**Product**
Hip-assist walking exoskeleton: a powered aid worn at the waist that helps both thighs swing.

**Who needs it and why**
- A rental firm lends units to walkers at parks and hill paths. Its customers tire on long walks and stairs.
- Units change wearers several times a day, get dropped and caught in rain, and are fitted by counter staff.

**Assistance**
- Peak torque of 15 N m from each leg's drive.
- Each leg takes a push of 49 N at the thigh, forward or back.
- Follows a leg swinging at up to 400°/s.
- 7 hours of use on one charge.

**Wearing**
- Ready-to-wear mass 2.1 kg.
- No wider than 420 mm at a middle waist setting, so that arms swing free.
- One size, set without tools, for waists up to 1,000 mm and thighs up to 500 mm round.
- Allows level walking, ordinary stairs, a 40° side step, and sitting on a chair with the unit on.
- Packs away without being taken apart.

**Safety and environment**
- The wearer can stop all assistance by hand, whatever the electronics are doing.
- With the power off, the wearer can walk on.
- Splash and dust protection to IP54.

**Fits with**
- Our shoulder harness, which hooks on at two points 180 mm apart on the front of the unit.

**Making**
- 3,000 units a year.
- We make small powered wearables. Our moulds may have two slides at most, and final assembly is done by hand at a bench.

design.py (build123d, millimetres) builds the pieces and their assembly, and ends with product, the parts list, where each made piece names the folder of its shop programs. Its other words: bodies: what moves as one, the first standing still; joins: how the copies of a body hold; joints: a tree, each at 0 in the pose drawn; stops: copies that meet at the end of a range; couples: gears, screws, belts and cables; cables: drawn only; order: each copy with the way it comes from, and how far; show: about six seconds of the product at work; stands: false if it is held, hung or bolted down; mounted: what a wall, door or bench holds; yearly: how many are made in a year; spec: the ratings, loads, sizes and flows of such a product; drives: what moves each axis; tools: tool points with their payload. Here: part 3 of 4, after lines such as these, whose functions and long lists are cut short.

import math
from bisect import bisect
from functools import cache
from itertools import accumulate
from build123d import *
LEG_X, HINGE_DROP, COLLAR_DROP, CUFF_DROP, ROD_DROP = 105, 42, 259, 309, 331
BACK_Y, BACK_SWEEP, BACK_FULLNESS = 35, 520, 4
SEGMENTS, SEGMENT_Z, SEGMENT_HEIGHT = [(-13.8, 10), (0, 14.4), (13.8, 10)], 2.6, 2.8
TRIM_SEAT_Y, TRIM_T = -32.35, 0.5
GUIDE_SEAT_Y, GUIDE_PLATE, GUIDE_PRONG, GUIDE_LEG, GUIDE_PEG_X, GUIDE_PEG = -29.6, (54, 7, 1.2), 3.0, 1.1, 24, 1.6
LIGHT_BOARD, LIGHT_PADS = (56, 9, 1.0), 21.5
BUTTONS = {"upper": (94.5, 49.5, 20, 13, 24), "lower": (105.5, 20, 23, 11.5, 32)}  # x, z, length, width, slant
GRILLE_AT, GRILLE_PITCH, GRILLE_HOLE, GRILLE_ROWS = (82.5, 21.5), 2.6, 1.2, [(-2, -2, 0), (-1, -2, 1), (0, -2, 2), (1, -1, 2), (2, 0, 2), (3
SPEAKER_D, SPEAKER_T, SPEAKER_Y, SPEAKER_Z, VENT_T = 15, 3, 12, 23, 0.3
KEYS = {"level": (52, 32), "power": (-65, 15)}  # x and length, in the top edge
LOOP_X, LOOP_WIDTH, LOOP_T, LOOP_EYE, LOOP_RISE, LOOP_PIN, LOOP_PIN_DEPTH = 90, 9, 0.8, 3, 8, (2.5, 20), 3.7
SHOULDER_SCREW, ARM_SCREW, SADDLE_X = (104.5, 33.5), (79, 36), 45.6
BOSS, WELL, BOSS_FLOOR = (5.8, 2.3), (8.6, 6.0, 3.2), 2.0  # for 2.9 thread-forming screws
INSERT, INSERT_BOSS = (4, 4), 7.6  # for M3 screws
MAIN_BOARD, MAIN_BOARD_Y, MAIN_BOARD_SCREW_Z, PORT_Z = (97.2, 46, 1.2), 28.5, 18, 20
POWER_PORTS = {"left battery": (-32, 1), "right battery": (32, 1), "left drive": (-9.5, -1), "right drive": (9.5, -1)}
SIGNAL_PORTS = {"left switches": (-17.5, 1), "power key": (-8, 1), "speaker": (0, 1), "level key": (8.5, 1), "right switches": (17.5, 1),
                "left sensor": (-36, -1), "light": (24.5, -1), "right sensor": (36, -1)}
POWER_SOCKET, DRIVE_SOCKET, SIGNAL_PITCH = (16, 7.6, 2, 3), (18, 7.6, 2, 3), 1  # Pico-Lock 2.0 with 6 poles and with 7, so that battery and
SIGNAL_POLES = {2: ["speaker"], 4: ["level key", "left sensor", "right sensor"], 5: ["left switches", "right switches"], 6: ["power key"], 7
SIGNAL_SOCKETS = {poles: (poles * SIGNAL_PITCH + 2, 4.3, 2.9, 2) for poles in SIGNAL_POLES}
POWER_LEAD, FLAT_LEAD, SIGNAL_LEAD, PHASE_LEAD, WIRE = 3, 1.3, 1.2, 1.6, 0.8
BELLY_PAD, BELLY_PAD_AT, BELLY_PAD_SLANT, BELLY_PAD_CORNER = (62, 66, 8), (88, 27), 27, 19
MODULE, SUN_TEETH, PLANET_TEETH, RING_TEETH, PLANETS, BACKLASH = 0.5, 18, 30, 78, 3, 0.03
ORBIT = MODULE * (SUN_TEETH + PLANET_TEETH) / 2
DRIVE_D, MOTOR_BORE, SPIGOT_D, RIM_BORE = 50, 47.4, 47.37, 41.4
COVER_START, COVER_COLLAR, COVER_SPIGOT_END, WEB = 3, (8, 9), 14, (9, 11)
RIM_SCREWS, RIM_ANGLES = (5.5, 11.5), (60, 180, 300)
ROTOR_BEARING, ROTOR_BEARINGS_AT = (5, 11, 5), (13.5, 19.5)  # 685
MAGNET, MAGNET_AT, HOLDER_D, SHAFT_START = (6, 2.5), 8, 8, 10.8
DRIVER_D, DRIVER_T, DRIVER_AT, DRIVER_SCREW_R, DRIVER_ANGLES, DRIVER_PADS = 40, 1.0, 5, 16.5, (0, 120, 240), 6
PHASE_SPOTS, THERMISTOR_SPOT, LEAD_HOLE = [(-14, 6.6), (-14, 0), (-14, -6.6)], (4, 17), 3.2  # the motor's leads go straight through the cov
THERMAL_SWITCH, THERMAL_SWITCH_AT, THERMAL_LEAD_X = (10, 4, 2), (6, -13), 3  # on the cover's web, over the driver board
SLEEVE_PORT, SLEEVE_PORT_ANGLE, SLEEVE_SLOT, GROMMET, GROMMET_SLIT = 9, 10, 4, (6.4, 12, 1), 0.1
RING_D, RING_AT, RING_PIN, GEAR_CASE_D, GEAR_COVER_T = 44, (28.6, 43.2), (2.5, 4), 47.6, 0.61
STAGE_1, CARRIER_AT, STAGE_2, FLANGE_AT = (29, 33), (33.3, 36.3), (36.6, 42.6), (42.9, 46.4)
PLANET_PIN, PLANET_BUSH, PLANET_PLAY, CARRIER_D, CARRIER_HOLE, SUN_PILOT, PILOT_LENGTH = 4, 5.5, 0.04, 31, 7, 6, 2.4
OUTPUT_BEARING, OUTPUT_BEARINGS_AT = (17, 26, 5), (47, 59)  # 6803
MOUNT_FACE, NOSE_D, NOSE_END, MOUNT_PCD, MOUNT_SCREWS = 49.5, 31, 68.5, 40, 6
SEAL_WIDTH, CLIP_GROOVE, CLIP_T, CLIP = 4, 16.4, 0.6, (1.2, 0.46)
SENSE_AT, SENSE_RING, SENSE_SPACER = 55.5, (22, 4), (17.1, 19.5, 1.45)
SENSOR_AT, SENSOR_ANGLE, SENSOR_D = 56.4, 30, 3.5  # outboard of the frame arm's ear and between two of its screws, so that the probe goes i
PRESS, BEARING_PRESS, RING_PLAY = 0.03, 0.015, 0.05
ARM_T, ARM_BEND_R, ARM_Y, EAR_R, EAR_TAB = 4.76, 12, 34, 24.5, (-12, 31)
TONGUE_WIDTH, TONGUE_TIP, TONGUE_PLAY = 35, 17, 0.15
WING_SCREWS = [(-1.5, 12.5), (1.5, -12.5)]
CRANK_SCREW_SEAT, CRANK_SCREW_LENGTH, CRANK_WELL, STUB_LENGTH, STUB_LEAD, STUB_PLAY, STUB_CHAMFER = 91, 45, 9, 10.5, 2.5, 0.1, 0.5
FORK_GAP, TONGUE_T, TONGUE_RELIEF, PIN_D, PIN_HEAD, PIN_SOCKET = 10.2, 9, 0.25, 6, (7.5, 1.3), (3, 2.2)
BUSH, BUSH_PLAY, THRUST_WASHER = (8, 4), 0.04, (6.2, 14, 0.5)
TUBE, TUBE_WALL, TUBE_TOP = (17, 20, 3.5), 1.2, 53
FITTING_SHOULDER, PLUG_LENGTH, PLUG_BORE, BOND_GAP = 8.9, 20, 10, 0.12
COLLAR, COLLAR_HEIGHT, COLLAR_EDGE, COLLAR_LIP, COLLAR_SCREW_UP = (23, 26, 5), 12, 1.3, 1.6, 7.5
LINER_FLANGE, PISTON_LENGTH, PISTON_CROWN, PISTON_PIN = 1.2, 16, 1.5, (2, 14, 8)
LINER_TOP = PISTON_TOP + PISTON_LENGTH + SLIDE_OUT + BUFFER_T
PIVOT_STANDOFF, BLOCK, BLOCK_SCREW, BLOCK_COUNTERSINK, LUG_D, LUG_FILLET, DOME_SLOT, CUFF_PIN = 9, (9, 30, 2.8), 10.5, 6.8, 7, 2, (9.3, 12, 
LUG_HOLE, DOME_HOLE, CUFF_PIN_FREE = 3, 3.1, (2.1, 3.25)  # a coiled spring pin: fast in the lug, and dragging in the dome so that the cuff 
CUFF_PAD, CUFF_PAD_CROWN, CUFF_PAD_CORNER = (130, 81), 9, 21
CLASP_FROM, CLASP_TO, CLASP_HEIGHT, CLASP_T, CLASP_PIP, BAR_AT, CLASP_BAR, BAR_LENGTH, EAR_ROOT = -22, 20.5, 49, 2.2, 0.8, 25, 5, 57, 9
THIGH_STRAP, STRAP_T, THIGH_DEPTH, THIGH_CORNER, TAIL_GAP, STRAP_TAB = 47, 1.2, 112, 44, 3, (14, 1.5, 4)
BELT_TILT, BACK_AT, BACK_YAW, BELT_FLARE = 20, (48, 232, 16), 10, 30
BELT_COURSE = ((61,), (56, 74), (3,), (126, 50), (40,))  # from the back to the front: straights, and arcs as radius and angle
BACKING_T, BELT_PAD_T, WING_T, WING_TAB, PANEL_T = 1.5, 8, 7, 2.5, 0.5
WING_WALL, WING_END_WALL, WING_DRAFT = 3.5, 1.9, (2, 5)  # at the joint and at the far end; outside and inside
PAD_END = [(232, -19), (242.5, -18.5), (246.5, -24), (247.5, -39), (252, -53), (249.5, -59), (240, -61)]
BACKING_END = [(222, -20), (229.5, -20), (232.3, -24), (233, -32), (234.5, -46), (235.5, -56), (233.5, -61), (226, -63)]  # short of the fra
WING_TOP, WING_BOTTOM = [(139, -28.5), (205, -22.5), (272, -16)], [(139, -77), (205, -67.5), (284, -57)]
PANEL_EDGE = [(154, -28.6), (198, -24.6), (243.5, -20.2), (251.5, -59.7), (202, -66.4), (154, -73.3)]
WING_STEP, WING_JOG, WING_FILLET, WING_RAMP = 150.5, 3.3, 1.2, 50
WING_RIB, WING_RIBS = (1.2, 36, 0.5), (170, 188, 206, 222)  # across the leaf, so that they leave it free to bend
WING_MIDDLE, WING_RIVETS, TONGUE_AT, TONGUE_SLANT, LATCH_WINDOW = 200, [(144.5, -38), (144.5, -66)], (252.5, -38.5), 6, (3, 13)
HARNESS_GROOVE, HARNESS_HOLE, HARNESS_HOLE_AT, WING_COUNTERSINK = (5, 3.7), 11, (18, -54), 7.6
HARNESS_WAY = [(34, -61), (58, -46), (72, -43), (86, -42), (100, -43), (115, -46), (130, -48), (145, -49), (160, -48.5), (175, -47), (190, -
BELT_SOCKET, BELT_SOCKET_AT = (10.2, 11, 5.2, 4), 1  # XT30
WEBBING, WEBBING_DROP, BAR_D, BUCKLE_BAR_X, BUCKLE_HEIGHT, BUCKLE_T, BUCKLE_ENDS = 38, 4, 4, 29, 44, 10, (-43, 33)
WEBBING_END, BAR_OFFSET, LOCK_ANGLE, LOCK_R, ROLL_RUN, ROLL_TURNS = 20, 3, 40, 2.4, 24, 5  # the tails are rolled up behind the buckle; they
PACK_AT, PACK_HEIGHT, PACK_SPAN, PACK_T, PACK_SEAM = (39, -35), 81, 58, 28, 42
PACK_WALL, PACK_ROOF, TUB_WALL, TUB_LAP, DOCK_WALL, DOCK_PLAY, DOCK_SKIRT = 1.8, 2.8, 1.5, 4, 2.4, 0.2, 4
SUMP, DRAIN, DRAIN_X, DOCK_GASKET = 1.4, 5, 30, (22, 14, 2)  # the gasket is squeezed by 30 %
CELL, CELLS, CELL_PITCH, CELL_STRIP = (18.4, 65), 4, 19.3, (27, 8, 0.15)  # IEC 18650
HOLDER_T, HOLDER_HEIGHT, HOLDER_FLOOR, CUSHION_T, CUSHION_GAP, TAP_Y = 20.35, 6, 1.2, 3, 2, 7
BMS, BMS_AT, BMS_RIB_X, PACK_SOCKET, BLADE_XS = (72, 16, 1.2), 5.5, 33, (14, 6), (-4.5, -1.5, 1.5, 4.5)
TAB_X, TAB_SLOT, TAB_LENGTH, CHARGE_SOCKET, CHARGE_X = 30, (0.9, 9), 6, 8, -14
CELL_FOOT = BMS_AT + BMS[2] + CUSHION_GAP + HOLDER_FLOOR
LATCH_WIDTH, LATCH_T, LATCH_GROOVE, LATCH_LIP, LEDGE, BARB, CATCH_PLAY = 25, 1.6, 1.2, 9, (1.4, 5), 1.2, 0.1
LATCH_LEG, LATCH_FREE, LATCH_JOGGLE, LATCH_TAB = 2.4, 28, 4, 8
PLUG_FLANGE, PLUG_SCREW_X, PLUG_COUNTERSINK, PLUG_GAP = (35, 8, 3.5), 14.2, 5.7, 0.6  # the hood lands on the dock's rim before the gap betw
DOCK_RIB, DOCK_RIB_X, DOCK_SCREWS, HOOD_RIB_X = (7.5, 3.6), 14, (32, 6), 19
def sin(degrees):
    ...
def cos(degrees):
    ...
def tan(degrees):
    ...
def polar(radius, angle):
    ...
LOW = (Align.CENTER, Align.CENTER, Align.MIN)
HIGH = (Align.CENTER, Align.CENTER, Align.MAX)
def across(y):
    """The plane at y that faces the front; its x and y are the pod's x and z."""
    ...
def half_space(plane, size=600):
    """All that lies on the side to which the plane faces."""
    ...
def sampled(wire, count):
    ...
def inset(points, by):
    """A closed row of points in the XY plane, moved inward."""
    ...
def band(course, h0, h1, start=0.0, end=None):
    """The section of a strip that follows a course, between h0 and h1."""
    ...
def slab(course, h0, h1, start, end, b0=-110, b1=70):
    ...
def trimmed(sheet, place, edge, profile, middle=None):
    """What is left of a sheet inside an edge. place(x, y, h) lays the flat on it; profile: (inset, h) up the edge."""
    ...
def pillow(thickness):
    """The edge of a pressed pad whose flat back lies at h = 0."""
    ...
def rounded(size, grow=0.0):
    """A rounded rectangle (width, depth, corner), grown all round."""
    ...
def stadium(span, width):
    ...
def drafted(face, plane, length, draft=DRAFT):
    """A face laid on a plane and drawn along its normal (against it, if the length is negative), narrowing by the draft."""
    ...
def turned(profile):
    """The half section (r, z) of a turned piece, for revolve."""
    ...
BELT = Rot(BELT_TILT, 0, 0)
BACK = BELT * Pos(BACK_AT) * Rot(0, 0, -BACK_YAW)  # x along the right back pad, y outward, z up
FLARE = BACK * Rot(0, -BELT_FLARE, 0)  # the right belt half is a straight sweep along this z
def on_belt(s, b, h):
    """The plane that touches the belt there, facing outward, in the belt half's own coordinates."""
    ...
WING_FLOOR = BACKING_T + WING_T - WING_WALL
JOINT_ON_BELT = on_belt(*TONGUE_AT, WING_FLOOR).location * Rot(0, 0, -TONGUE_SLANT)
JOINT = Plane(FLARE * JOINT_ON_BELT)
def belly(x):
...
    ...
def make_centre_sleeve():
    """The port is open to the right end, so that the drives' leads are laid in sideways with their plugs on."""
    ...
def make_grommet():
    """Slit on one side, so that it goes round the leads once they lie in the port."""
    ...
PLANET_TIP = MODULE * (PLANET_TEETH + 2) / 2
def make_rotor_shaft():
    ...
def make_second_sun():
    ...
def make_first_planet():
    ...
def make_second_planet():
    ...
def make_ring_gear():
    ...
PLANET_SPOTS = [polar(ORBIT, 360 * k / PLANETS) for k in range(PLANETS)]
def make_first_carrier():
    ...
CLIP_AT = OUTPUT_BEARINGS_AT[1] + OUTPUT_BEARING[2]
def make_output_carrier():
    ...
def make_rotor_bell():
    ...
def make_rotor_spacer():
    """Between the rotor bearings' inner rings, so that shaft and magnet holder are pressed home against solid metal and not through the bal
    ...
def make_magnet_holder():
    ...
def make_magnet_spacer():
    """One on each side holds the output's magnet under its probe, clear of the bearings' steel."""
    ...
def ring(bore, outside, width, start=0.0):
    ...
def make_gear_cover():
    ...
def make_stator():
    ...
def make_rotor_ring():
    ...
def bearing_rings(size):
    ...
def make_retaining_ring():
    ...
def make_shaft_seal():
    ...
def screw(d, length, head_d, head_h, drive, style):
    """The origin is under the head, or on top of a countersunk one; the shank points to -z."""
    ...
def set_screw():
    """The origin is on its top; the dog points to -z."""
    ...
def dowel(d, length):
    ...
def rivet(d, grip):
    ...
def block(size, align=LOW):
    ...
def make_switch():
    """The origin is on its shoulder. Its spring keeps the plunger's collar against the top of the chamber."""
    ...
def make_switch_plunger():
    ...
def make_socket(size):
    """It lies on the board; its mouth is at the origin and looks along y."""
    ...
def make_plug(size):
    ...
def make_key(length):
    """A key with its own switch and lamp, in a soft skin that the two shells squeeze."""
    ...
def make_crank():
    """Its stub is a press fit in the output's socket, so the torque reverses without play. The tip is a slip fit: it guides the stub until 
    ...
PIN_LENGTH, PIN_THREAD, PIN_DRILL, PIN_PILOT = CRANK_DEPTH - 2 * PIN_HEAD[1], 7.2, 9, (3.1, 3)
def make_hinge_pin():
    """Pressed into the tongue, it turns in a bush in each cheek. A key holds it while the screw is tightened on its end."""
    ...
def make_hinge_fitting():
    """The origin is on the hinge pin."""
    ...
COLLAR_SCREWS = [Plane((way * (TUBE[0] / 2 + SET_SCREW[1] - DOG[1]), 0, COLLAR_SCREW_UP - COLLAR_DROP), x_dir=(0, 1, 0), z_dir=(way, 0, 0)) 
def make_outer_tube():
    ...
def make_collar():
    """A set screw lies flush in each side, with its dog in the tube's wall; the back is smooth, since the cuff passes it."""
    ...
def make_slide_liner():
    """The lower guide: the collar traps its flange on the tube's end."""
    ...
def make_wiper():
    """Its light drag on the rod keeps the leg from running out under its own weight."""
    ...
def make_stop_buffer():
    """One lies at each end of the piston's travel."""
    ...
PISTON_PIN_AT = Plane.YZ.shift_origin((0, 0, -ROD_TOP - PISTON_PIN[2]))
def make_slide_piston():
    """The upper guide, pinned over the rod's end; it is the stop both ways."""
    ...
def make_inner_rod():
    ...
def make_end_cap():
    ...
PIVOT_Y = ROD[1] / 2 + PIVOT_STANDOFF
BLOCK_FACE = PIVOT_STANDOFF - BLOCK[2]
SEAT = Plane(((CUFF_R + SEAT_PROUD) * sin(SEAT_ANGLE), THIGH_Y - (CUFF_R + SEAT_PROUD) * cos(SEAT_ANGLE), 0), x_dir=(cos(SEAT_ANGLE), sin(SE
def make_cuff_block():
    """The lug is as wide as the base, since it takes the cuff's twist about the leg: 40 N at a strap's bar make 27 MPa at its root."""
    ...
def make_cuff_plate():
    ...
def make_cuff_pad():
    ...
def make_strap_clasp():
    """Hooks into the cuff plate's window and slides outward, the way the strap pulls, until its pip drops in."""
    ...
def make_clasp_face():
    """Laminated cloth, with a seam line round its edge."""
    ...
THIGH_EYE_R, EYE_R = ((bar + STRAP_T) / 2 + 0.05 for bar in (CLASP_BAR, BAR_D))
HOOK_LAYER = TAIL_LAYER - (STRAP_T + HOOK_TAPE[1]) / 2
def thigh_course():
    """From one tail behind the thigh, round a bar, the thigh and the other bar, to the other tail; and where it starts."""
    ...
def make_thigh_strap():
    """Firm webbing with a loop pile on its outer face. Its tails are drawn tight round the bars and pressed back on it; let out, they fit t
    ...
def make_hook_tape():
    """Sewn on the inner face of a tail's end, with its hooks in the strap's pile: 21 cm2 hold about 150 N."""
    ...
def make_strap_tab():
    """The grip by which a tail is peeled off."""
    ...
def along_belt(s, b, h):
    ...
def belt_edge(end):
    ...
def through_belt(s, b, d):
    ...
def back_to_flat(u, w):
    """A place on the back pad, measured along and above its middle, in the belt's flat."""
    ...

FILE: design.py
DOCK_HOLES = [(PACK_AT[0] + way * DOCK_RIB_X, PACK_AT[1] + z) for way in (-1, 1) for z in DOCK_SCREWS]
BACKING_HOLES = [*((*back_to_flat(u, w), 3.2) for u, w in DOCK_HOLES), *((s, b, 3.2) for s, b in WING_RIVETS), (*HARNESS_HOLE_AT, HARNESS_HOLE)]


@cache
def make_belt_backing_right():
    with BuildPart() as backing:
        add(trimmed(slab(BELT_COURSE, 0, BACKING_T, -30, 275), along_belt, sampled(belt_edge(BACKING_END), 128), [(0, -1), (0, BACKING_T + 1)]))
        add([through_belt(*hole) for hole in BACKING_HOLES], mode=Mode.SUBTRACT)
    return backing.part


def head_hollows(deeper=0.0):
    """Room in the pad for the heads of the dock's screws."""
    return [Solid.make_cone(3, 11.5, 5, on_belt(*back_to_flat(u, w), -4 - deeper)) for u, w in DOCK_HOLES]


def harness_groove(deeper=0.0):
    """The harness's way in the pad's back, from the hole under the dock to the plug at the pad's front end."""
    (width, depth), way = HARNESS_GROOVE, Edge.make_spline([Vector(p) for p in (HARNESS_HOLE_AT, *HARNESS_WAY, TONGUE_AT)])
    stations = [(way @ 0 - (way % 0) * (width + deeper), way % 0), *((way @ (k / 24), way % (k / 24)) for k in range(1, 24)), (way @ 1 + (way % 1) * width, way % 1)]
    floor, mouth = width / 2 + deeper, width / 2 + deeper + 2.2
    corners = [(-floor, -depth - deeper), (floor, -depth - deeper), (mouth, 1), (-mouth, 1)]
    return Solid.make_loft([Wire.make_polygon([along_belt(at.X - by * heading.Y, at.Y + by * heading.X, h) for by, h in corners]) for at, heading in stations])


@cache
def make_belt_pad_right():
    with BuildPart() as pad:
        add(trimmed(slab(BELT_COURSE, -BELT_PAD_T, 0, -30, 275), along_belt, inset(sampled(belt_edge(PAD_END), 96), 0.5), pillow(BELT_PAD_T)))
        add(harness_groove(), mode=Mode.SUBTRACT)
        add(head_hollows(), mode=Mode.SUBTRACT)
    return pad.part


WING_PLANE = on_belt(WING_MIDDLE, 0, -22)  # the wing's mould opens square to this


def wing_prism(grow, draft, longer=0):
    flat = lambda s, b: tuple(WING_PLANE.to_local_coords(along_belt(s, b, BACKING_T + WING_T / 2)))[:2]
    top, foot = [flat(*p) for p in WING_TOP], [flat(*p) for p in WING_BOTTOM]
    with BuildSketch() as sketch:
        with BuildLine():
            ThreePointArc(*top)
            ThreePointArc(*foot)
            Line(top[0], foot[0])
            Line(top[-1], foot[-1])
        make_face()
        fillet(sketch.vertices().sort_by(Axis.X)[:2], 4)
        offset(amount=grow + 20 * tan(draft), kind=Kind.INTERSECTION)
    return drafted(sketch.face(), WING_PLANE, 36, draft)


def ahead_of(s, h, lean):
    """All in front of a place on the wing, up to a wall that leans back by so much from the mould's pull."""
    return half_space(Plane(along_belt(s, 0, h), z_dir=WING_PLANE.x_dir - WING_PLANE.z_dir * tan(lean)))


def under_floor(deeper=0.0):
    """All on the wearer's side of the wing's floor: flat where the tongue lies, and from there the wall thins toward the far end."""
    front, tip = (Plane(JOINT_ON_BELT).from_local_coords((x, 0, deeper)) for x in (40, -TONGUE_TIP - 3))
    front, tip, far = Vector(front.X, front.Y), Vector(tip.X, tip.Y), along_belt(WING_STEP - 10, 0, BACKING_T + WING_T - WING_END_WALL + deeper)
    middle = along_belt(WING_MIDDLE, 0, BACKING_T + WING_T - WING_END_WALL - 0.5 + deeper)
    section = Face(Wire([Edge.make_three_point_arc(far, middle, tip), *chain(tip, front, front - WING_PLANE.z_dir * 20, far - WING_PLANE.z_dir * 20, far)]))
    return Solid.extrude(Pos(0, 0, -110) * section, (0, 0, 120))


def wing_hollow(deeper=0.0):
    """Between its riveted tab and its root the wing is cored out from edge to edge, to a leaf. At the root two rims rise, and make a seat for the frame's tongue."""
    inside, floor = WING_DRAFT[1], BACKING_T + WING_T - WING_END_WALL
    relief = (under_floor(deeper) & ahead_of(WING_STEP + WING_JOG - deeper, floor, inside)) - ahead_of(TONGUE_AT[0] - TONGUE_TIP - 4 + deeper, WING_FLOOR, -WING_RAMP)
    seat = drafted(rounded((2 * TONGUE_TIP + 16, TONGUE_WIDTH + 2 * TONGUE_PLAY, 1), deeper), Plane(JOINT_ON_BELT).offset(deeper), -WING_T, -inside - 2)
    return relief.solid().fillet(WING_FILLET, relief.faces().filter_by(GeomType.CYLINDER).edges().filter_by(Axis.Z)) + seat


def wing_ribs():
    """They keep the belt's backing off the leaf."""
    middle = lambda s: sum(a[1] + (b[1] - a[1]) * (s - a[0]) / (b[0] - a[0]) for a, b, _ in (WING_TOP, WING_BOTTOM)) / 2
    ribs = [drafted(rounded(WING_RIB), Plane(along_belt(s, middle(s), BACKING_T + WING_T - 1), WING_PLANE.x_dir, WING_PLANE.z_dir), -WING_T - 1, 0.5) for s in WING_RIBS]
    return [rib & slab(BELT_COURSE, BACKING_T, BACKING_T + WING_T, 120, 300) for rib in ribs]


def wing_blank():
    top, joint = BACKING_T + WING_T, Plane(JOINT_ON_BELT)
    cap_face = Plane(FLARE.inverse() * CAP_FACE.location)
    with BuildPart() as wing:
        add(slab(BELT_COURSE, BACKING_T, top, 120, 300))
        add(wing_prism(0, WING_DRAFT[0]), mode=Mode.INTERSECT)
        add(slab(BELT_COURSE, BACKING_T + WING_TAB, top + 1, 110, 200) - ahead_of(WING_STEP, BACKING_T + WING_TAB, WING_DRAFT[0]), mode=Mode.SUBTRACT)  # the riveted tab
        add(wing_hollow(), mode=Mode.SUBTRACT)
        add(wing_ribs())
        add(half_space(Plane(cap_face.origin, z_dir=-cap_face.z_dir), 160), mode=Mode.SUBTRACT)
        add(drafted(stadium(LATCH_WINDOW[1] - LATCH_WINDOW[0], LATCH_WINDOW[0]).rotate(Axis.Z, 90 - TONGUE_SLANT), joint.offset(WING_WALL + 0.1), -1, 40), mode=Mode.SUBTRACT)
    return wing.part


@cache
def make_wing_right():
    """A springy leaf. On edge it is stiff, and takes its drive's reaction from the frame's tongue to the waist; flatwise about 30 N open its tip by the 24 that a 1140 waist needs."""
    with BuildPart() as wing:
        add(wing_blank())
        add([through_belt(s, b, 3.2) for s, b in WING_RIVETS], mode=Mode.SUBTRACT)
        with Locations(*[JOINT_ON_BELT * Pos(x, -y, WING_WALL) for x, y in WING_SCREWS]):
            CounterSinkHole(1.6, WING_COUNTERSINK / 2, WING_WALL + 0.1, 90)
    return wing.part


def panel_edge():
    a, b, c, d, e, f = PANEL_EDGE
    with BuildSketch() as sketch:
        with BuildLine():
            ThreePointArc(a, b, c)
            Line(c, d)
            ThreePointArc(d, e, f)
            Line(f, a)
        make_face()
        fillet(sketch.vertices(), 2.5)
    return sketch.face()


PANEL_AT = BACKING_T + WING_T + 0.05


@cache
def make_wing_panel_right():
    with BuildPart() as panel:
        add(trimmed(slab(BELT_COURSE, PANEL_AT, PANEL_AT + PANEL_T, 130, 270), along_belt, sampled(panel_edge().outer_wire(), 160), [(0, PANEL_AT - 1), (0, PANEL_AT + 1.5)]))
    return panel.part


def make_belt_backing_left():
    return mirrored(make_belt_backing_right())


def make_belt_pad_left():
    return mirrored(make_belt_pad_right())


def make_wing_left():
    return mirrored(make_wing_right())


def make_wing_panel_left():
    return mirrored(make_wing_panel_right())


# The rear webbing is sewn to the backing's inner face, goes round the buckle's bar and locks on itself. Its free tail comes out at the back, where a hand pulls it, and is rolled up flat.
BAR_U = (BUCKLE_BAR_X - BACK_AT[0] + (STRAP_T / 2 - EYE_R) * sin(BACK_YAW)) / cos(BACK_YAW)
ROLL_RADII = [1.5 * STRAP_T + k * (STRAP_T + 0.1) / 2 for k in reversed(range(ROLL_TURNS))]
LOCK_RUN = (EYE_R * (1 + cos(LOCK_ANGLE)) - LOCK_R * (1 - cos(LOCK_ANGLE)) - STRAP_T - 0.1) / sin(LOCK_ANGLE)
ROLL_RISE = EYE_R + ROLL_RADII[0] - (EYE_R + LOCK_R) * cos(LOCK_ANGLE + BACK_YAW) + LOCK_RUN * sin(LOCK_ANGLE + BACK_YAW)
WEBBING_COURSE = ((WEBBING_END - BAR_U,), (EYE_R, 180 + LOCK_ANGLE), (LOCK_RUN,), (LOCK_R, -90 - LOCK_ANGLE - BACK_YAW), (ROLL_RISE,), (ROLL_RADII[0], -90), (ROLL_RUN,),
                  *(step for radius in ROLL_RADII[1:] for step in ((radius, -180), (ROLL_RUN,))))
WEBBING_PLACE = BACK * Pos(WEBBING_END, -STRAP_T / 2, -WEBBING_DROP) * Rot(0, 0, 180)
BUCKLE = BELT * Pos(0, (Pos(BACK_AT) * Rot(0, 0, -BACK_YAW) * Pos(BAR_U, EYE_R - STRAP_T / 2)).position.Y - BAR_OFFSET, BACK_AT[2] - WEBBING_DROP)


def make_rear_webbing():
    with BuildPart() as webbing:
        extrude(band(WEBBING_COURSE, -STRAP_T / 2, STRAP_T / 2), WEBBING / 2, both=True)
    return webbing.part


BUCKLE_MOUTH = -22
# Along the buckle, and in from its edge: the notch in the socket, and the finger pad on the plug's arm.
BUCKLE_NOTCH = [(-8, -1), (-5.5, 5.5), (2, 8.5), (11, 5.5), (18, -1)]
BUCKLE_PAD = [(-7, 0.8), (1, 1.4), (8, 4.2), (11, 7.5), (7, 9.2), (-1, 7.8), (-8, 5.4)]


def buckle_frame(start, end, bar):
    """Two cheeks and the round bar that the webbing goes round."""
    with BuildPart() as frame:
        with Locations(*[((start + end) / 2, 0, way * (BUCKLE_HEIGHT / 2 - 1.3)) for way in (1, -1)]):
            Box(abs(end - start), BUCKLE_T, 2.6)
        with Locations((bar, BAR_OFFSET, 0)):
            Cylinder(BAR_D / 2, BUCKLE_HEIGHT - 2)
    return frame.part


def make_buckle_socket():
    end, edge = BUCKLE_BAR_X - 6, BUCKLE_HEIGHT / 2
    with BuildPart() as socket:
        with BuildSketch(Plane.XZ):
            with Locations((BUCKLE_MOUTH, 0)):
                Rectangle(end - BUCKLE_MOUTH, BUCKLE_HEIGHT, align=(Align.MIN, Align.CENTER))
        extrude(amount=BUCKLE_T / 2, both=True)
        fillet(socket.edges().filter_by(Axis.X), 1.2)
        for way in (1, -1):
            with BuildSketch(Plane.XZ):
                with BuildLine():
                    notch = Spline(*[(x, way * (edge - depth)) for x, depth in BUCKLE_NOTCH])
                    Line(notch @ 1, notch @ 0)
                make_face()
            extrude(amount=BUCKLE_T, both=True, mode=Mode.SUBTRACT)
        with Locations((BUCKLE_MOUTH, 0, 0)):
            Box(end - BUCKLE_MOUTH - 4, BUCKLE_T - 3.4, BUCKLE_HEIGHT - 4, align=(Align.MIN, Align.CENTER, Align.CENTER), mode=Mode.SUBTRACT)
        add(buckle_frame(end - 1, BUCKLE_ENDS[1], BUCKLE_BAR_X))
    return socket.part


def make_buckle_plug():
    start, edge = BUCKLE_MOUTH - 0.2, BUCKLE_HEIGHT / 2
    with BuildPart() as plug:
        add(buckle_frame(BUCKLE_ENDS[0], start, -BUCKLE_BAR_X))
        with Locations((start - 1, 0, 0)):
            Box(2, BUCKLE_T, BUCKLE_HEIGHT)
        with Locations((BUCKLE_ENDS[0] + 2, -BUCKLE_T / 2 + 1, 0)):
            Box(4, 2, BUCKLE_HEIGHT)
        with BuildSketch(Plane.XZ):
            with Locations((start, 0)):
                Rectangle(30, 7, align=(Align.MIN, Align.CENTER))
            for way in (1, -1):
                with BuildLine():
                    pad = Spline(*[(x, way * (edge - depth)) for x, depth in BUCKLE_PAD])
                    Polyline(pad @ 0, (BUCKLE_PAD[0][0], way * (edge - 2.6)), (start, way * (edge - 2.6)), (start, way * (edge - BUCKLE_PAD[-1][1])), pad @ 1)
                make_face()
        extrude(amount=BUCKLE_T / 2 - 2, both=True)
    return plug.part


# ================================================================ battery pack and dock (x along the belt, y outward, z up)
TUB_TOP = PACK_SEAM + TUB_LAP
TUB_T = PACK_T - 2 * PACK_WALL - 0.1  # at the tub's rim
tub_width = lambda z: TUB_T - 2 * (TUB_TOP - z) * tan(0.5)
DOCK_RIM = PACK_SEAM - 0.3
DOCK_FLOOR = -SUMP - DOCK_WALL  # its underside
DOCK_FOOT = DOCK_FLOOR - DOCK_SKIRT
RIB_FACE = PACK_T / 2 + DOCK_RIB[1]  # at the dock's rim
PACK = BACK * Pos(PACK_AT[0], BACKING_T, PACK_AT[1] + DOCK_RIM) * Rot(-0.5, 0, 0) * Pos(0, RIB_FACE, -DOCK_RIM)
CELL_XS = [(k - (CELLS - 1) / 2) * CELL_PITCH for k in range(CELLS)]


def level(z):
    return Plane.XY.offset(z)


def make_pack_hood():
    with BuildPart() as hood:
        add(drafted(stadium(PACK_SPAN, PACK_T), level(PACK_SEAM), PACK_HEIGHT - PACK_SEAM, 0.5))
        fillet(hood.edges().group_by(Axis.Z)[-1], 1.5)
        add(drafted(stadium(PACK_SPAN, PACK_T - 2 * PACK_WALL), level(PACK_SEAM), PACK_HEIGHT - PACK_ROOF - PACK_SEAM, 0.5), mode=Mode.SUBTRACT)
        for x in (-HOOD_RIB_X, HOOD_RIB_X):  # four ribs stop the weld at the tub's rim
            add([drafted(rounded((1.1, 1.8, 0.3)), level(TUB_TOP).shift_origin((x, way * (TUB_T / 2 - 0.1), TUB_TOP)), PACK_HEIGHT - PACK_ROOF - TUB_TOP + 0.5, -0.5) for way in (1, -1)])
        with Locations((0, 0, PACK_HEIGHT - LATCH_GROOVE)):
            Box(LATCH_WIDTH + 1.6, 2 * PACK_T, LATCH_GROOVE, align=LOW, mode=Mode.SUBTRACT)
    return hood.part


def make_pack_tub():
    with BuildPart() as tub:
        add(drafted(stadium(PACK_SPAN, TUB_T), level(TUB_TOP), -TUB_TOP, 0.5))
        fillet(tub.edges().group_by(Axis.Z)[0], 1.2)
        add(drafted(stadium(PACK_SPAN, TUB_T - 2 * TUB_WALL), level(TUB_TOP), TUB_WALL - TUB_TOP, 0.5), mode=Mode.SUBTRACT)
        for way in (1, -1):
            add(drafted(rounded((1.1, tub_width(0) - 2.8, 0.3)), level(BMS_AT).shift_origin((way * BMS_RIB_X, 0, BMS_AT)), 0.5 - BMS_AT, -0.5))
        with BuildSketch():
            RectangleRounded(PACK_SOCKET[0] + 0.4, PACK_SOCKET[1] + 0.4, 0.4)
            with Locations((CHARGE_X, 0)):
                Circle(CHARGE_SOCKET / 2 + 0.2)
        extrude(amount=TUB_WALL, mode=Mode.SUBTRACT)
    return tub.part


def make_pack_latch():
    """Welded in the hood's groove and down its outer face. Below the joggle its leg is free: it catches under the dock's ledge and lets go when its tab is lifted."""
    under, t, leg = PACK_HEIGHT - LATCH_GROOVE, LATCH_T, LATCH_LEG
    face, far, catch = PACK_T / 2 - 0.15, PACK_T / 2 + LEDGE[0] + 0.1, DOCK_RIM - LEDGE[1] - CATCH_PLAY
    root = catch + LATCH_FREE
    with BuildSketch() as section:
        Polygon((-face, under), (-face, under - LATCH_LIP), (-face - t, under - LATCH_LIP), (-face - t, under + t), (face + leg, under + t), (face + leg, root + 1), (far + leg, root + 1 - LATCH_JOGGLE),
                (far + leg, catch - 3), (far + t + 2, catch - LATCH_TAB), (far + 2, catch - LATCH_TAB - 0.6), (far - BARB, catch - 1), (far - BARB, catch), (far, catch),
                (far, root - LATCH_JOGGLE), (face, root), (face, under), align=None)
        fillet(section.vertices().group_by(Axis.Y)[-1], 2)
    with BuildPart() as latch:
        for way in (1, -1):
            add(Solid.make_loft([Plane.YZ * section.face().outer_wire(), Plane.YZ.offset(way * LATCH_WIDTH / 2) * section.face().outer_wire().offset_2d(-0.11, Kind.INTERSECTION)], ruled=True))
    return latch.part


def dock_blank():
    rim = level(DOCK_RIM)
    with BuildPart() as dock:
        add(drafted(stadium(PACK_SPAN, PACK_T), rim, DOCK_FOOT - DOCK_RIM, 0.5))
        add(drafted(rounded((LATCH_WIDTH + 2, 2 * LEDGE[0], 0.5)), rim.shift_origin((0, PACK_T / 2, DOCK_RIM)), -LEDGE[1], 0.5))
        for way in (1, -1):
            add(drafted(rounded((DOCK_RIB[0], DOCK_RIB[1] + 1.5, 0.5)), rim.shift_origin((way * DOCK_RIB_X, (DOCK_RIB[1] + 1.5) / 2 - RIB_FACE, DOCK_RIM)), DOCK_FOOT - DOCK_RIM, 0.5))
        add(drafted(stadium(PACK_SPAN, tub_width(DOCK_RIM) + 2 * DOCK_PLAY), rim, -DOCK_RIM - SUMP, 0.5), mode=Mode.SUBTRACT)
        add(drafted(stadium(PACK_SPAN, tub_width(DOCK_FOOT) + 2 * DOCK_PLAY), level(DOCK_FOOT), DOCK_SKIRT, 1), mode=Mode.SUBTRACT)
        with BuildSketch(level(-SUMP)):  # the plug's window and two drains
            RectangleRounded(PACK_SOCKET[0] + 0.2, PACK_SOCKET[1] + 0.2, 0.3)
            with GridLocations(2 * DRAIN_X, 0, 2, 1):
                Circle(DRAIN / 2)
        extrude(amount=-DOCK_WALL, mode=Mode.SUBTRACT)
        with Locations(*[(x, 0, -SUMP) for x in (-PLUG_SCREW_X, PLUG_SCREW_X)]):
            CounterSinkHole(1.35, PLUG_COUNTERSINK / 2, DOCK_WALL, 90)
        add(drafted(rounded((5, 8, 0.5)), level(DOCK_FOOT).shift_origin((0, -PACK_T / 2, DOCK_FOOT)), DOCK_SKIRT - 0.5, 3), mode=Mode.SUBTRACT)  # the harness's notch
    return dock.part


def make_dock():
    with BuildPart() as dock:
        add(dock_blank())
        with Locations(*[Plane.XZ.shift_origin((way * DOCK_RIB_X, 0, z)) for way in (1, -1) for z in DOCK_SCREWS]):
            Cylinder(INSERT[0] / 2, PACK_T, align=LOW, mode=Mode.SUBTRACT)
    return dock.part


def dock_gasket_outline():
    return rounded((*DOCK_GASKET[:2], 4)) - rounded((*PACK_SOCKET, 0.3), 0.2)


def make_dock_gasket():
    """The pack's foot presses it all round the contacts, and it lifts the pack against its latch."""
    with BuildPart() as gasket:
        extrude(dock_gasket_outline(), DOCK_GASKET[2], dir=(0, 0, 1))
    return gasket.part


def make_cell_holder():
    with BuildPart() as holder:
        add(drafted(stadium(CELL_XS[-1] - CELL_XS[0], HOLDER_T + 0.2), level(HOLDER_HEIGHT - HOLDER_FLOOR), -HOLDER_HEIGHT, 0.5))
        with Locations(*[(x, 0, 0) for x in CELL_XS]):
            Cone(CELL[0] / 2 + 0.1, CELL[0] / 2 + 0.145, HOLDER_HEIGHT - HOLDER_FLOOR, align=LOW, mode=Mode.SUBTRACT)
        with Locations(*[(x + CELL_PITCH / 2, way * TAP_Y, -HOLDER_FLOOR) for x in CELL_XS[:-1] for way in (1, -1)]):
            Cone(1.45, 1.55, HOLDER_HEIGHT, align=LOW, mode=Mode.SUBTRACT)
        with BuildSketch():
            RectangleRounded(CELL_XS[-1] - CELL_XS[0] + 11, CELL_STRIP[1] + 0.6, 1)
            with GridLocations(CELL_PITCH, 0, CELLS - 1, 1):
                Rectangle(2, 2 * TAP_Y)
        extrude(amount=-HOLDER_FLOOR, mode=Mode.SUBTRACT)
    return holder.part


def cushion_outline():
    """Open on one side, where the cell taps pass."""
    span = CELL_XS[-1] - CELL_XS[0]
    return stadium(span, HOLDER_T) - rounded((span + 8, CELL_STRIP[1], 3)) - Pos(0, HOLDER_T / 2) * rounded((2 * CELL_PITCH + 5, HOLDER_T, 1))


def make_cell_cushion():
    with BuildPart() as cushion:
        extrude(cushion_outline(), CUSHION_T, dir=(0, 0, 1))
    return cushion.part


def make_cell():
    r, length = CELL[0] / 2, CELL[1]
    with BuildPart() as cell:
        revolve(turned([(0, 0), (r - 0.4, 0), (r, 0.5), (r, length - 1.7), (r - 0.4, length - 1.2), (3.3, length - 1.2), (3.3, length), (0, length)]), Axis.Z)
    return cell.part


def make_cell_tab():
    """Its foot is welded under an end cell; its leg, at the origin, goes down through the board."""
    _, width, t = CELL_STRIP
    with BuildPart() as tab:
        Box(TAB_LENGTH, width, t, align=(Align.MAX, Align.CENTER, Align.MAX))
        Box(t, width, CELL_FOOT - BMS_AT + 1, align=(Align.MAX, Align.CENTER, Align.MAX))
    return tab.part


def make_charge_socket():
    with BuildPart() as socket:
        Cylinder(CHARGE_SOCKET / 2, BMS_AT, align=LOW)
        Cylinder(CHARGE_SOCKET / 2 - 1, 1, align=LOW, mode=Mode.SUBTRACT)
        Cylinder(1, 1, align=LOW)
    return socket.part


def blades(grow=0.0):
    return [Solid.make_box(0.8 + grow, 3 + grow, 4 + grow, Plane((x - 0.4 - grow / 2, -1.5 - grow / 2, 0))) for x in BLADE_XS]


def make_pack_socket():
    with BuildPart() as socket:
        Box(*PACK_SOCKET, BMS_AT, align=LOW)
        add(blades(0.06), mode=Mode.SUBTRACT)
    return socket.part


def make_dock_plug():
    """Two screws draw its flange up under the dock's floor, on a bead of sealant."""
    with BuildPart() as plug:
        with Locations((0, 0, DOCK_FLOOR)):
            Box(*PACK_SOCKET, -DOCK_FLOOR - PLUG_GAP, align=LOW)
            Box(*PLUG_FLANGE, align=HIGH)
            with GridLocations(2 * PLUG_SCREW_X, 0, 2, 1):
                Cylinder(1.25, PLUG_FLANGE[2], align=HIGH, mode=Mode.SUBTRACT)  # M2.5
        with Locations((0, 0, -PLUG_GAP)):
            add(blades())
    return plug.part


# ================================================================ places (the first copy of a pair is the left one, at -x)
HIP = Pos(0, 0, CUFF_DROP + CUFF_PAD[1] / 2)
SIDES = (-1, 1)
DRIVES = [HIP * Rot(0, 0, 180) * Rot(0, 90, 0), HIP * Rot(0, 90, 0)]
LEGS = [HIP * Pos(side * LEG_X, 0, 0) for side in SIDES]
HANDED_LEGS = [LEGS[0] * Rot(0, 0, 180), LEGS[1]]
CUFFS = [leg * Pos(0, PIVOT_Y, -CUFF_DROP) for leg in LEGS]
CLASPS = [cuff * turn * SEAT.location for cuff in CUFFS for turn in (Rot(0, 180, 0), Rot(0, 0, 0))]
PACKS = [HIP * place for place in pair(PACK)]
FLARES = [HIP * place for place in pair(FLARE)]
FLIP = Rot(180, 0, 0)
BEZEL_TURN = 40


def in_pod(*places):
    return [HIP * copy for place in places for copy in pair(place)]


def facing(x, y, z, way):
    """A place whose z points along y: to the front (way -1) or to the back (way 1)."""
    return Plane((x, y, z), x_dir=(1, 0, 0), z_dir=(0, way, 0)).location


BUTTON_PLACES = {name: in_pod(button_face(name)) for name in BUTTONS}
SWITCHES = in_pod(*map(switch_seat, BUTTONS))
MAIN_BOARD_PLACE = HIP * across(MAIN_BOARD_Y + MAIN_BOARD[2]).location
PORTS = {name: MAIN_BOARD_PLACE * Pos(x, way * PORT_Z, MAIN_BOARD[2]) * Rot(0, 0, 90 - 90 * way) for name, (x, way) in (POWER_PORTS | SIGNAL_PORTS).items()}
GUIDE_PLACE = HIP * facing(0, GUIDE_SEAT_Y, SEGMENT_Z, -1)

BELLY_PAD_PLACE = facing(BELLY_PAD_AT[0], belly(BELLY_PAD_AT[0]) + 0.2, BELLY_PAD_AT[1], 1) * Rot(0, -math.degrees(math.atan(2 * BELLY_PAD_AT[0] / BACK_SWEEP)), 0) * Rot(0, 0, -BELLY_PAD_SLANT)
CONNECTOR = Plane(JOINT.from_local_coords((BELT_SOCKET_AT, 0, -ARM_T)), x_dir=-JOINT.y_dir, z_dir=-JOINT.z_dir).location  # on the back of the tongue
GASKETS = [HIP * other_side(GASKET) * Rot(0, 180, 0), HIP * GASKET.location]
SLEEVE_OUTLET = DRIVES[1] * radial(SLEEVE_PORT_ANGLE, 0, DRIVE_D / 2)
PLANET_PLACES = [Pos(x, y, 0) * Rot(0, 0, 180 / PLANET_TEETH) for x, y in PLANET_SPOTS]
PIN_LENGTHS = (7, 10)
HINGE_FACE = PIN_LENGTH / 2
STRAP_TAB_AT = (TAIL_GAP / 2 + STRAP_TAB[0] / 2, thigh_course()[1].position.Y + STRAP_T / 2)

if __name__ == "__main__":
    small_screw, shell_screw = screw(2.2, 6.5, 4.2, 1.8, 2.2, "tapping"), screw(2.9, 13, 5.5, 2.4, 2.9, "tapping")
    dock_screw, insert, saddle_screw = screw(3, 6, 5.7, 1.65, 2, "button"), ring(3, *INSERT, -INSERT[1]), screw(2.5, 6, 4.7, 1.35, 1.5, "button")
    rim_screw, mount_screw, driver_screw = screw(2.5, 4, 4.7, 1.35, 1.5, "button"), screw(3, 10, 5.7, 1.65, 2, "button"), screw(2, 6, 4, 1.6, 2, "pan")
    crank_screw, hinge_screw = screw(5, CRANK_SCREW_LENGTH, 8.5, 5, 4, "cap"), screw(4, 6, 7.6, 2.2, 2.5, "button")
    block_screw, wing_screw = screw(3, 6, 6.7, 1.85, 2, "flat"), screw(3, 8, 6.7, 1.85, 2, "flat")
    collar_screw, plug_screw, ring_pin = set_screw(), screw(2.5, 6, 5.6, 1.55, 1.5, "flat"), ring(RING_PIN[0] - 1, *RING_PIN)
    tapes, gasket, loop_seal = make_seam_tapes(), make_mouth_gasket(), make_loop_seal()
    rotor_inner, rotor_outer = bearing_rings(ROTOR_BEARING)
    rotor_spacer = make_rotor_spacer()
    output_inner, output_outer = bearing_rings(OUTPUT_BEARING)
    housing, motor_cover, stator, rotor_ring, bell, rotor_shaft = make_drive_housing(), make_motor_cover(), make_stator(), make_rotor_ring(), make_rotor_bell(), make_rotor_shaft()
    magnet_holder, magnet, driver_board, spacer = make_magnet_holder(), ring(0, *MAGNET), make_driver_board(), ring(2.2, 4, WEB[0] - DRIVER_AT - DRIVER_T)
    ring_gear, gear_cover, first_planet, second_planet, second_sun = make_ring_gear(), make_gear_cover(), make_first_planet(), make_second_planet(), make_second_sun()
    first_carrier, output_carrier, first_pin, second_pin = make_first_carrier(), make_output_carrier(), *(dowel(PLANET_PIN, length) for length in PIN_LENGTHS)
    sense_ring, sensor = ring(OUTPUT_BEARING[0] + 0.06, *SENSE_RING), ring(0, SENSOR_D - 0.06, (NOSE_D - SENSE_RING[0]) / 2 - 0.6)
    first_bush, second_bush = (ring(PLANET_PIN + PLANET_PLAY, PLANET_BUSH + PRESS, end - start, start) for start, end in (STAGE_1, STAGE_2))
    lead_bush, thermal_switch = ring(PHASE_LEAD + 0.2, LEAD_HOLE, WEB[1] - WEB[0] + 1, -0.5), block(THERMAL_SWITCH, HIGH)
    clip, seal, bezel, magnet_spacer, board_saddle = make_retaining_ring(), make_shaft_seal(), make_bezel(), make_magnet_spacer(), make_board_saddle()
    switch, plunger, loop, loop_pin, belly_pad = make_switch(), make_switch_plunger(), make_harness_loop(), dowel(*LOOP_PIN), make_belly_pad()
    crank, hinge_pin, bush, fitting, tube, collar = make_crank(), make_hinge_pin(), ring(PIN_D + BUSH_PLAY, BUSH[0] + PRESS, BUSH[1]), make_hinge_fitting(), make_outer_tube(), make_collar()
    liner, piston, piston_pin, rod, end_cap = make_slide_liner(), make_slide_piston(), dowel(*PISTON_PIN[:2]), make_inner_rod(), make_end_cap()
    wiper, buffer, thrust_washer, strap_tab, hook_tape = make_wiper(), make_stop_buffer(), ring(*THRUST_WASHER), make_strap_tab(), make_hook_tape()
    cuff_block, cuff_pin, cuff_plate, cuff_pad = make_cuff_block(), ring(*CUFF_PIN_FREE, CUFF_PIN[1]), make_cuff_plate(), make_cuff_pad()
    clasp, clasp_face, thigh_strap, webbing, wing_rivet = make_strap_clasp(), make_clasp_face(), make_thigh_strap(), make_rear_webbing(), rivet(3, BACKING_T + WING_TAB)
    belt_socket, belt_plug, cell_tab, charge_socket, dock_gasket = make_socket(BELT_SOCKET), make_plug(BELT_SOCKET), make_cell_tab(), make_charge_socket(), make_dock_gasket()
    hood, tub, latch, dock, holder, cushion, cell = make_pack_hood(), make_pack_tub(), make_pack_latch(), make_dock(), make_cell_holder(), make_cell_cushion(), make_cell()
    protection_board, pack_socket, dock_plug, strip = make_protection_board(), make_pack_socket(), make_dock_plug(), block(CELL_STRIP)
    power_socket, power_plug = make_socket(POWER_SOCKET), make_plug(POWER_SOCKET)
    drive_socket, drive_plug = make_socket(DRIVE_SOCKET), make_plug(DRIVE_SOCKET)
    signal_socket, signal_plug = ({poles: make(size) for poles, size in SIGNAL_SOCKETS.items()} for make in (make_socket, make_plug))
    cell_top, squeeze = CELL_FOOT + CELL[1], (CUSHION_T - CUSHION_GAP) / 2
    assembly = Compound(children=[
        HIP * make_rear_shell(),  # Rear shell-1
        HIP * make_front_shell(),  # Front shell-1
        HIP * make_front_cover(),  # Front cover-1
        HIP * across(TRIM_SEAT_Y).location * make_light_trim(),  # Light trim-1
        GUIDE_PLACE * make_light_guide(),  # Light guide-1
        GUIDE_PLACE * Pos(0, 0, -GUIDE_PLATE[2] - GUIDE_LEG - LIGHT_BOARD[2]) * make_light_board(),  # Light board-1
        BUTTON_PLACES["upper"][0] * make_upper_button_left(),  # Upper button left-1
        BUTTON_PLACES["upper"][1] * make_upper_button_right(),  # Upper button right-1
        BUTTON_PLACES["lower"][0] * make_lower_button_left(),  # Lower button left-1
        BUTTON_PLACES["lower"][1] * make_lower_button_right(),  # Lower button right-1
        *[place * switch for place in SWITCHES],  # Switch
        *[place * plunger for place in SWITCHES],  # Switch plunger
        *[HIP * Pos(side * SADDLE_X, 0, 0) * board_saddle for side in SIDES],  # Board saddle
        *[place * saddle_screw for place in in_pod(facing(SADDLE_X, SADDLE_SEAT, 0, 1))],  # Saddle screw
        MAIN_BOARD_PLACE * make_main_board(),  # Main board-1
        *[MAIN_BOARD_PLACE * Pos(x, y, 0) * FLIP * small_screw for x, y in MAIN_BOARD_SCREWS],  # Board screw
        *[PORTS[name] * power_socket for name in POWER_PORTS if "battery" in name],  # Power socket
        *[PORTS[name] * power_plug for name in POWER_PORTS if "battery" in name],  # Power plug
        *[PORTS[name] * drive_socket for name in POWER_PORTS if "drive" in name],  # Drive socket
        *[PORTS[name] * drive_plug for name in POWER_PORTS if "drive" in name],  # Drive plug
        *[PORTS[name] * signal_socket[4] for name in SIGNAL_POLES[4]],  # Signal socket
        *[PORTS[name] * signal_plug[4] for name in SIGNAL_POLES[4]],  # Signal plug
        *[PORTS[name] * signal_socket[2] for name in SIGNAL_POLES[2]],  # Signal socket 2P
        *[PORTS[name] * signal_plug[2] for name in SIGNAL_POLES[2]],  # Signal plug 2P
        *[PORTS[name] * signal_socket[5] for name in SIGNAL_POLES[5]],  # Signal socket 5P
        *[PORTS[name] * signal_plug[5] for name in SIGNAL_POLES[5]],  # Signal plug 5P
        *[PORTS[name] * signal_socket[6] for name in SIGNAL_POLES[6]],  # Signal socket 6P
        *[PORTS[name] * signal_plug[6] for name in SIGNAL_POLES[6]],  # Signal plug 6P
        *[PORTS[name] * signal_socket[7] for name in SIGNAL_POLES[7]],  # Signal socket 7P
        *[PORTS[name] * signal_plug[7] for name in SIGNAL_POLES[7]],  # Signal plug 7P
        HIP * facing(-GRILLE_AT[0], SPEAKER_Y, SPEAKER_Z, 1) * ring(0, SPEAKER_D, SPEAKER_T),  # Speaker-1
        HIP * facing(GRILLE_AT[0], SPEAKER_Y, SPEAKER_Z, 1) * ring(0, SPEAKER_D, VENT_T),  # Vent membrane-1
        HIP * tapes[0],  # Bottom tape-1
        HIP * tapes[1],  # Outer tape left-1
        HIP * tapes[2],  # Inner tape left-1
        HIP * tapes[3],  # Middle tape-1
        HIP * tapes[4],  # Inner tape right-1
        HIP * tapes[5],  # Outer tape right-1
        *[place * gasket for place in GASKETS],  # Mouth gasket
        HIP * on_top(KEYS["level"][0]).location * make_key(KEYS["level"][1]),  # Level key-1
        HIP * on_top(KEYS["power"][0]).location * make_key(KEYS["power"][1]),  # Power key-1
        *[place * loop_course()[1] * loop for place in in_pod(on_top(LOOP_X))],  # Harness loop
        *[place * Pos(-LOOP_PIN[1] / 2, 0, -LOOP_PIN_DEPTH) * Rot(0, 90, 0) * loop_pin for place in in_pod(on_top(LOOP_X))],  # Loop pin
        *[place * loop_seal for place in in_pod(on_top(LOOP_X))],  # Loop seal
        *[place * shell_screw for place in in_pod(*(facing(x, y + BOSS_FLOOR, z, 1) for x, z, y in screw_wells()))],  # Shell screw
        *[place * mount_screw for place in in_pod(facing(ARM_SCREW[0], ARM_Y + ARM_T, ARM_SCREW[1], 1))],  # Arm screw
        *[place * insert for place in in_pod(facing(ARM_SCREW[0], ARM_Y, ARM_SCREW[1], 1))],  # Arm insert
        *[place * bezel for place in in_pod(Plane((0, 0, 0), x_dir=(0, sin(BEZEL_TURN), -cos(BEZEL_TURN)), z_dir=(1, 0, 0)))],  # Bezel
        *[place * belly_pad for place in in_pod(BELLY_PAD_PLACE)],  # Belly pad
        HIP * make_shoulder_cap_left(),  # Shoulder cap left-1
        HIP * make_shoulder_cap_right(),  # Shoulder cap right-1
        HIP * make_frame_arm_left(),  # Frame arm left-1
        HIP * make_frame_arm_right(),  # Frame arm right-1
        DRIVES[1] * make_centre_sleeve(),  # Centre sleeve-1
        SLEEVE_OUTLET * make_grommet(),  # Grommet-1
        *[drive * housing for drive in DRIVES],  # Drive housing
        *[drive * motor_cover for drive in DRIVES],  # Motor cover
        *[drive * radial(angle, z, DRIVE_D / 2) * rim_screw for drive in DRIVES for z in RIM_SCREWS for angle in RIM_ANGLES],  # Rim screw
        *[drive * Pos(x, y, MOUNT_FACE + ARM_T) * mount_screw for drive in DRIVES for x, y in MOUNT_HOLES],  # Mount screw
        *[drive * stator for drive in DRIVES],  # Stator
        *[drive * rotor_ring for drive in DRIVES],  # Rotor ring
        *[drive * bell for drive in DRIVES],  # Rotor bell
        *[drive * rotor_shaft for drive in DRIVES],  # Rotor shaft
        *[drive * Pos(0, 0, z) * rotor_inner for drive in DRIVES for z in ROTOR_BEARINGS_AT],  # Rotor bearing inner
        *[drive * Pos(0, 0, z) * rotor_outer for drive in DRIVES for z in ROTOR_BEARINGS_AT],  # Rotor bearing outer
        *[drive * Pos(0, 0, ROTOR_BEARINGS_AT[0] + ROTOR_BEARING[2]) * rotor_spacer for drive in DRIVES],  # Rotor spacer
        *[drive * magnet_holder for drive in DRIVES],  # Magnet holder
        *[drive * Pos(0, 0, MAGNET_AT) * magnet for drive in DRIVES],  # Encoder magnet
        *[drive * Pos(0, 0, DRIVER_AT) * driver_board for drive in DRIVES],  # Driver board
        *[drive * Pos(*polar(DRIVER_SCREW_R, angle), DRIVER_AT + DRIVER_T) * spacer for drive in DRIVES for angle in DRIVER_ANGLES],  # Spacer
        *[drive * Pos(x, y, WEB[0]) * lead_bush for drive in DRIVES for x, y in (*PHASE_SPOTS, THERMISTOR_SPOT)],  # Lead bush
        *[drive * Pos(*THERMAL_SWITCH_AT, WEB[0]) * thermal_switch for drive in DRIVES],  # Thermal switch
        *[drive * Pos(*polar(DRIVER_SCREW_R, angle), DRIVER_AT) * FLIP * driver_screw for drive in DRIVES for angle in DRIVER_ANGLES],  # Driver screw
        *[drive * gear_cover for drive in DRIVES],  # Gear cover
        *[drive * ring_gear for drive in DRIVES],  # Ring gear
        *[drive * radial(angle, RING_PIN_AT, ORBIT + PLANET_TIP + 0.2) * ring_pin for drive in DRIVES for angle in RIM_ANGLES],  # Ring pin
        *[drive * Pos(0, 0, STAGE_1[0]) * place * first_planet for drive in DRIVES for place in PLANET_PLACES],  # First planet
        *[drive * Pos(x, y, 0) * first_bush for drive in DRIVES for x, y in PLANET_SPOTS],  # First bush
        *[drive * Pos(x, y, CARRIER_AT[1] - PIN_LENGTHS[0] - 0.1) * first_pin for drive in DRIVES for x, y in PLANET_SPOTS],  # First pin
        *[drive * first_carrier for drive in DRIVES],  # First carrier
        *[drive * second_sun for drive in DRIVES],  # Second sun
        *[drive * Pos(0, 0, STAGE_2[0]) * place * second_planet for drive in DRIVES for place in PLANET_PLACES],  # Second planet
        *[drive * Pos(x, y, 0) * second_bush for drive in DRIVES for x, y in PLANET_SPOTS],  # Second bush
        *[drive * Pos(x, y, STAGE_2[0]) * second_pin for drive in DRIVES for x, y in PLANET_SPOTS],  # Second pin
        *[drive * output_carrier for drive in DRIVES],  # Output carrier
        *[drive * Pos(0, 0, z) * output_inner for drive in DRIVES for z in OUTPUT_BEARINGS_AT],  # Output bearing inner
        *[drive * Pos(0, 0, z) * output_outer for drive in DRIVES for z in OUTPUT_BEARINGS_AT],  # Output bearing outer
        *[drive * Pos(0, 0, SENSE_AT - SENSE_RING[1] / 2) * sense_ring for drive in DRIVES],  # Output magnet
        *[drive * Pos(0, 0, SENSE_AT + by) * magnet_spacer for drive in DRIVES for by in (-SENSE_RING[1] / 2 - SENSE_SPACER[2], SENSE_RING[1] / 2)],  # Magnet spacer
        *[drive * radial(SENSOR_ANGLE, SENSOR_AT, NOSE_D / 2) * FLIP * sensor for drive in DRIVES],  # Output sensor
        *[drive * Pos(0, 0, CLIP_AT) * clip for drive in DRIVES],  # Retaining ring
        *[drive * Pos(0, 0, NOSE_END - SEAL_WIDTH) * seal for drive in DRIVES],  # Shaft seal
        *[leg * crank for leg in HANDED_LEGS],  # Crank
        *[drive * Pos(0, 0, CRANK_SCREW_SEAT) * crank_screw for drive in DRIVES],  # Crank screw
        *[leg * facing(0, -HINGE_FACE, -HINGE_DROP, -1) * hinge_pin for leg in LEGS],  # Hinge pin
        *[leg * facing(0, HINGE_FACE, -HINGE_DROP, 1) * hinge_screw for leg in LEGS],  # Hinge screw
        *[leg * facing(0, way * FORK_GAP / 2, -HINGE_DROP, way) * bush for leg in LEGS for way in SIDES],  # Hinge bush
        *[leg * facing(0, way * TONGUE_T / 2, -HINGE_DROP, way) * thrust_washer for leg in LEGS for way in SIDES],  # Thrust washer
        *[leg * Pos(0, 0, -HINGE_DROP) * fitting for leg in HANDED_LEGS],  # Hinge fitting
        *[leg * tube for leg in LEGS],  # Outer tube
        *[leg * collar for leg in LEGS],  # Collar
        *[leg * place.location * collar_screw for leg in LEGS for place in COLLAR_SCREWS],  # Collar screw
        *[leg * liner for leg in LEGS],  # Slide liner
        *[leg * Pos(0, 0, COLLAR_LIP - COLLAR_DROP) * wiper for leg in LEGS],  # Wiper
        *[leg * place * buffer for leg in LEGS for place in (Pos(0, 0, -TUBE_TOP - PLUG_LENGTH) * FLIP, Pos(0, 0, -LINER_TOP))],  # Stop buffer
        *[leg * piston for leg in LEGS],  # Slide piston
        *[leg * PISTON_PIN_AT.offset(-PISTON_PIN[1] / 2).location * piston_pin for leg in LEGS],  # Piston pin
        *[leg * rod for leg in LEGS],  # Inner rod
        *[leg * end_cap for leg in LEGS],  # End cap
        *[cuff * cuff_block for cuff in CUFFS],  # Cuff block
        *[cuff * facing(0, -BLOCK_FACE - 0.05, way * BLOCK_SCREW, 1) * block_screw for cuff in CUFFS for way in SIDES],  # Block screw
        *[cuff * Plane.YZ.offset(-CUFF_PIN[1] / 2).location * cuff_pin for cuff in CUFFS],  # Cuff pin
        *[cuff * cuff_plate for cuff in CUFFS],  # Cuff plate
        *[cuff * cuff_pad for cuff in CUFFS],  # Cuff pad
        *[place * clasp for place in CLASPS],  # Strap clasp
        *[place * Pos(0, 0, CLASP_T) * clasp_face for place in CLASPS],  # Clasp face
        *[cuff * thigh_course()[1] * thigh_strap for cuff in CUFFS],  # Thigh strap
        *[cuff * facing(way * STRAP_TAB_AT[0], STRAP_TAB_AT[1], 0, 1) * strap_tab for cuff in CUFFS for way in SIDES],  # Strap tab
        *[cuff * turn * Pos(TAIL_GAP / 2, THIGH_DEPTH + HOOK_LAYER) * hook_tape for cuff in CUFFS for turn in (Rot(0, 180, 0), Rot(0, 0, 0))],  # Hook tape
        FLARES[0] * make_wing_left(),  # Wing left-1
        FLARES[1] * make_wing_right(),  # Wing right-1
        FLARES[0] * make_wing_panel_left(),  # Wing panel left-1
        FLARES[1] * make_wing_panel_right(),  # Wing panel right-1
        FLARES[0] * make_belt_backing_left(),  # Belt backing left-1
        FLARES[1] * make_belt_backing_right(),  # Belt backing right-1
        FLARES[0] * make_belt_pad_left(),  # Belt pad left-1
        FLARES[1] * make_belt_pad_right(),  # Belt pad right-1
        *[place * wing_screw for place in in_pod(*(JOINT.location * Pos(x, -y, WING_WALL - (WING_COUNTERSINK - 6.7) / 2) for x, y in WING_SCREWS))],  # Wing screw
        *[place * wing_rivet for place in in_pod(*(FLARE * on_belt(s, b, BACKING_T + WING_TAB).location for s, b in WING_RIVETS))],  # Wing rivet
        *[place * belt_socket for place in in_pod(CONNECTOR)],  # Belt socket
        *[place * belt_plug for place in in_pod(CONNECTOR)],  # Belt plug
        *[HIP * BUCKLE * turn * BUCKLE.inverse() * WEBBING_PLACE * webbing for turn in (Rot(0, 180, 0), Rot(0, 0, 0))],  # Rear webbing
        HIP * BUCKLE * make_buckle_plug(),  # Buckle plug-1
        HIP * BUCKLE * make_buckle_socket(),  # Buckle socket-1
        *[pack * dock for pack in PACKS],  # Dock
        *[place * dock_screw for place in in_pod(*(BACK * facing(u, 0, w, -1) for u, w in DOCK_HOLES))],  # Dock screw
        *[place * insert for place in in_pod(*(BACK * facing(u, BACKING_T + 0.05, w, -1) for u, w in DOCK_HOLES))],  # Dock insert
        *[pack * dock_plug for pack in PACKS],  # Dock plug
        *[pack * Pos(side * PLUG_SCREW_X, 0, -SUMP - 0.05) * plug_screw for pack in PACKS for side in SIDES],  # Plug screw
        *[pack * Pos(0, 0, -SUMP) * dock_gasket for pack in PACKS],  # Dock gasket
        *[pack * tub for pack in PACKS],  # Pack tub
        *[pack * hood for pack in PACKS],  # Pack hood
        *[pack * latch for pack in PACKS],  # Pack latch
        *[pack * Pos(0, 0, BMS_AT + BMS[2]) * FLIP * protection_board for pack in PACKS],  # Protection board
        *[pack * pack_socket for pack in PACKS],  # Pack socket
        *[pack * Pos(CHARGE_X, 0, 0) * charge_socket for pack in PACKS],  # Charge socket
        *[pack * Pos(0, 0, z - squeeze) * cushion for pack in PACKS for z in (BMS_AT + BMS[2], cell_top + HOLDER_FLOOR)],  # Cell cushion
        *[pack * place * holder for pack in PACKS for place in (Pos(0, 0, CELL_FOOT), Pos(0, 0, cell_top) * FLIP)],  # Cell holder
        *[pack * (Pos(x, 0, cell_top) * FLIP if k % 2 else Pos(x, 0, CELL_FOOT)) * cell for pack in PACKS for k, x in enumerate(CELL_XS)],  # Cell
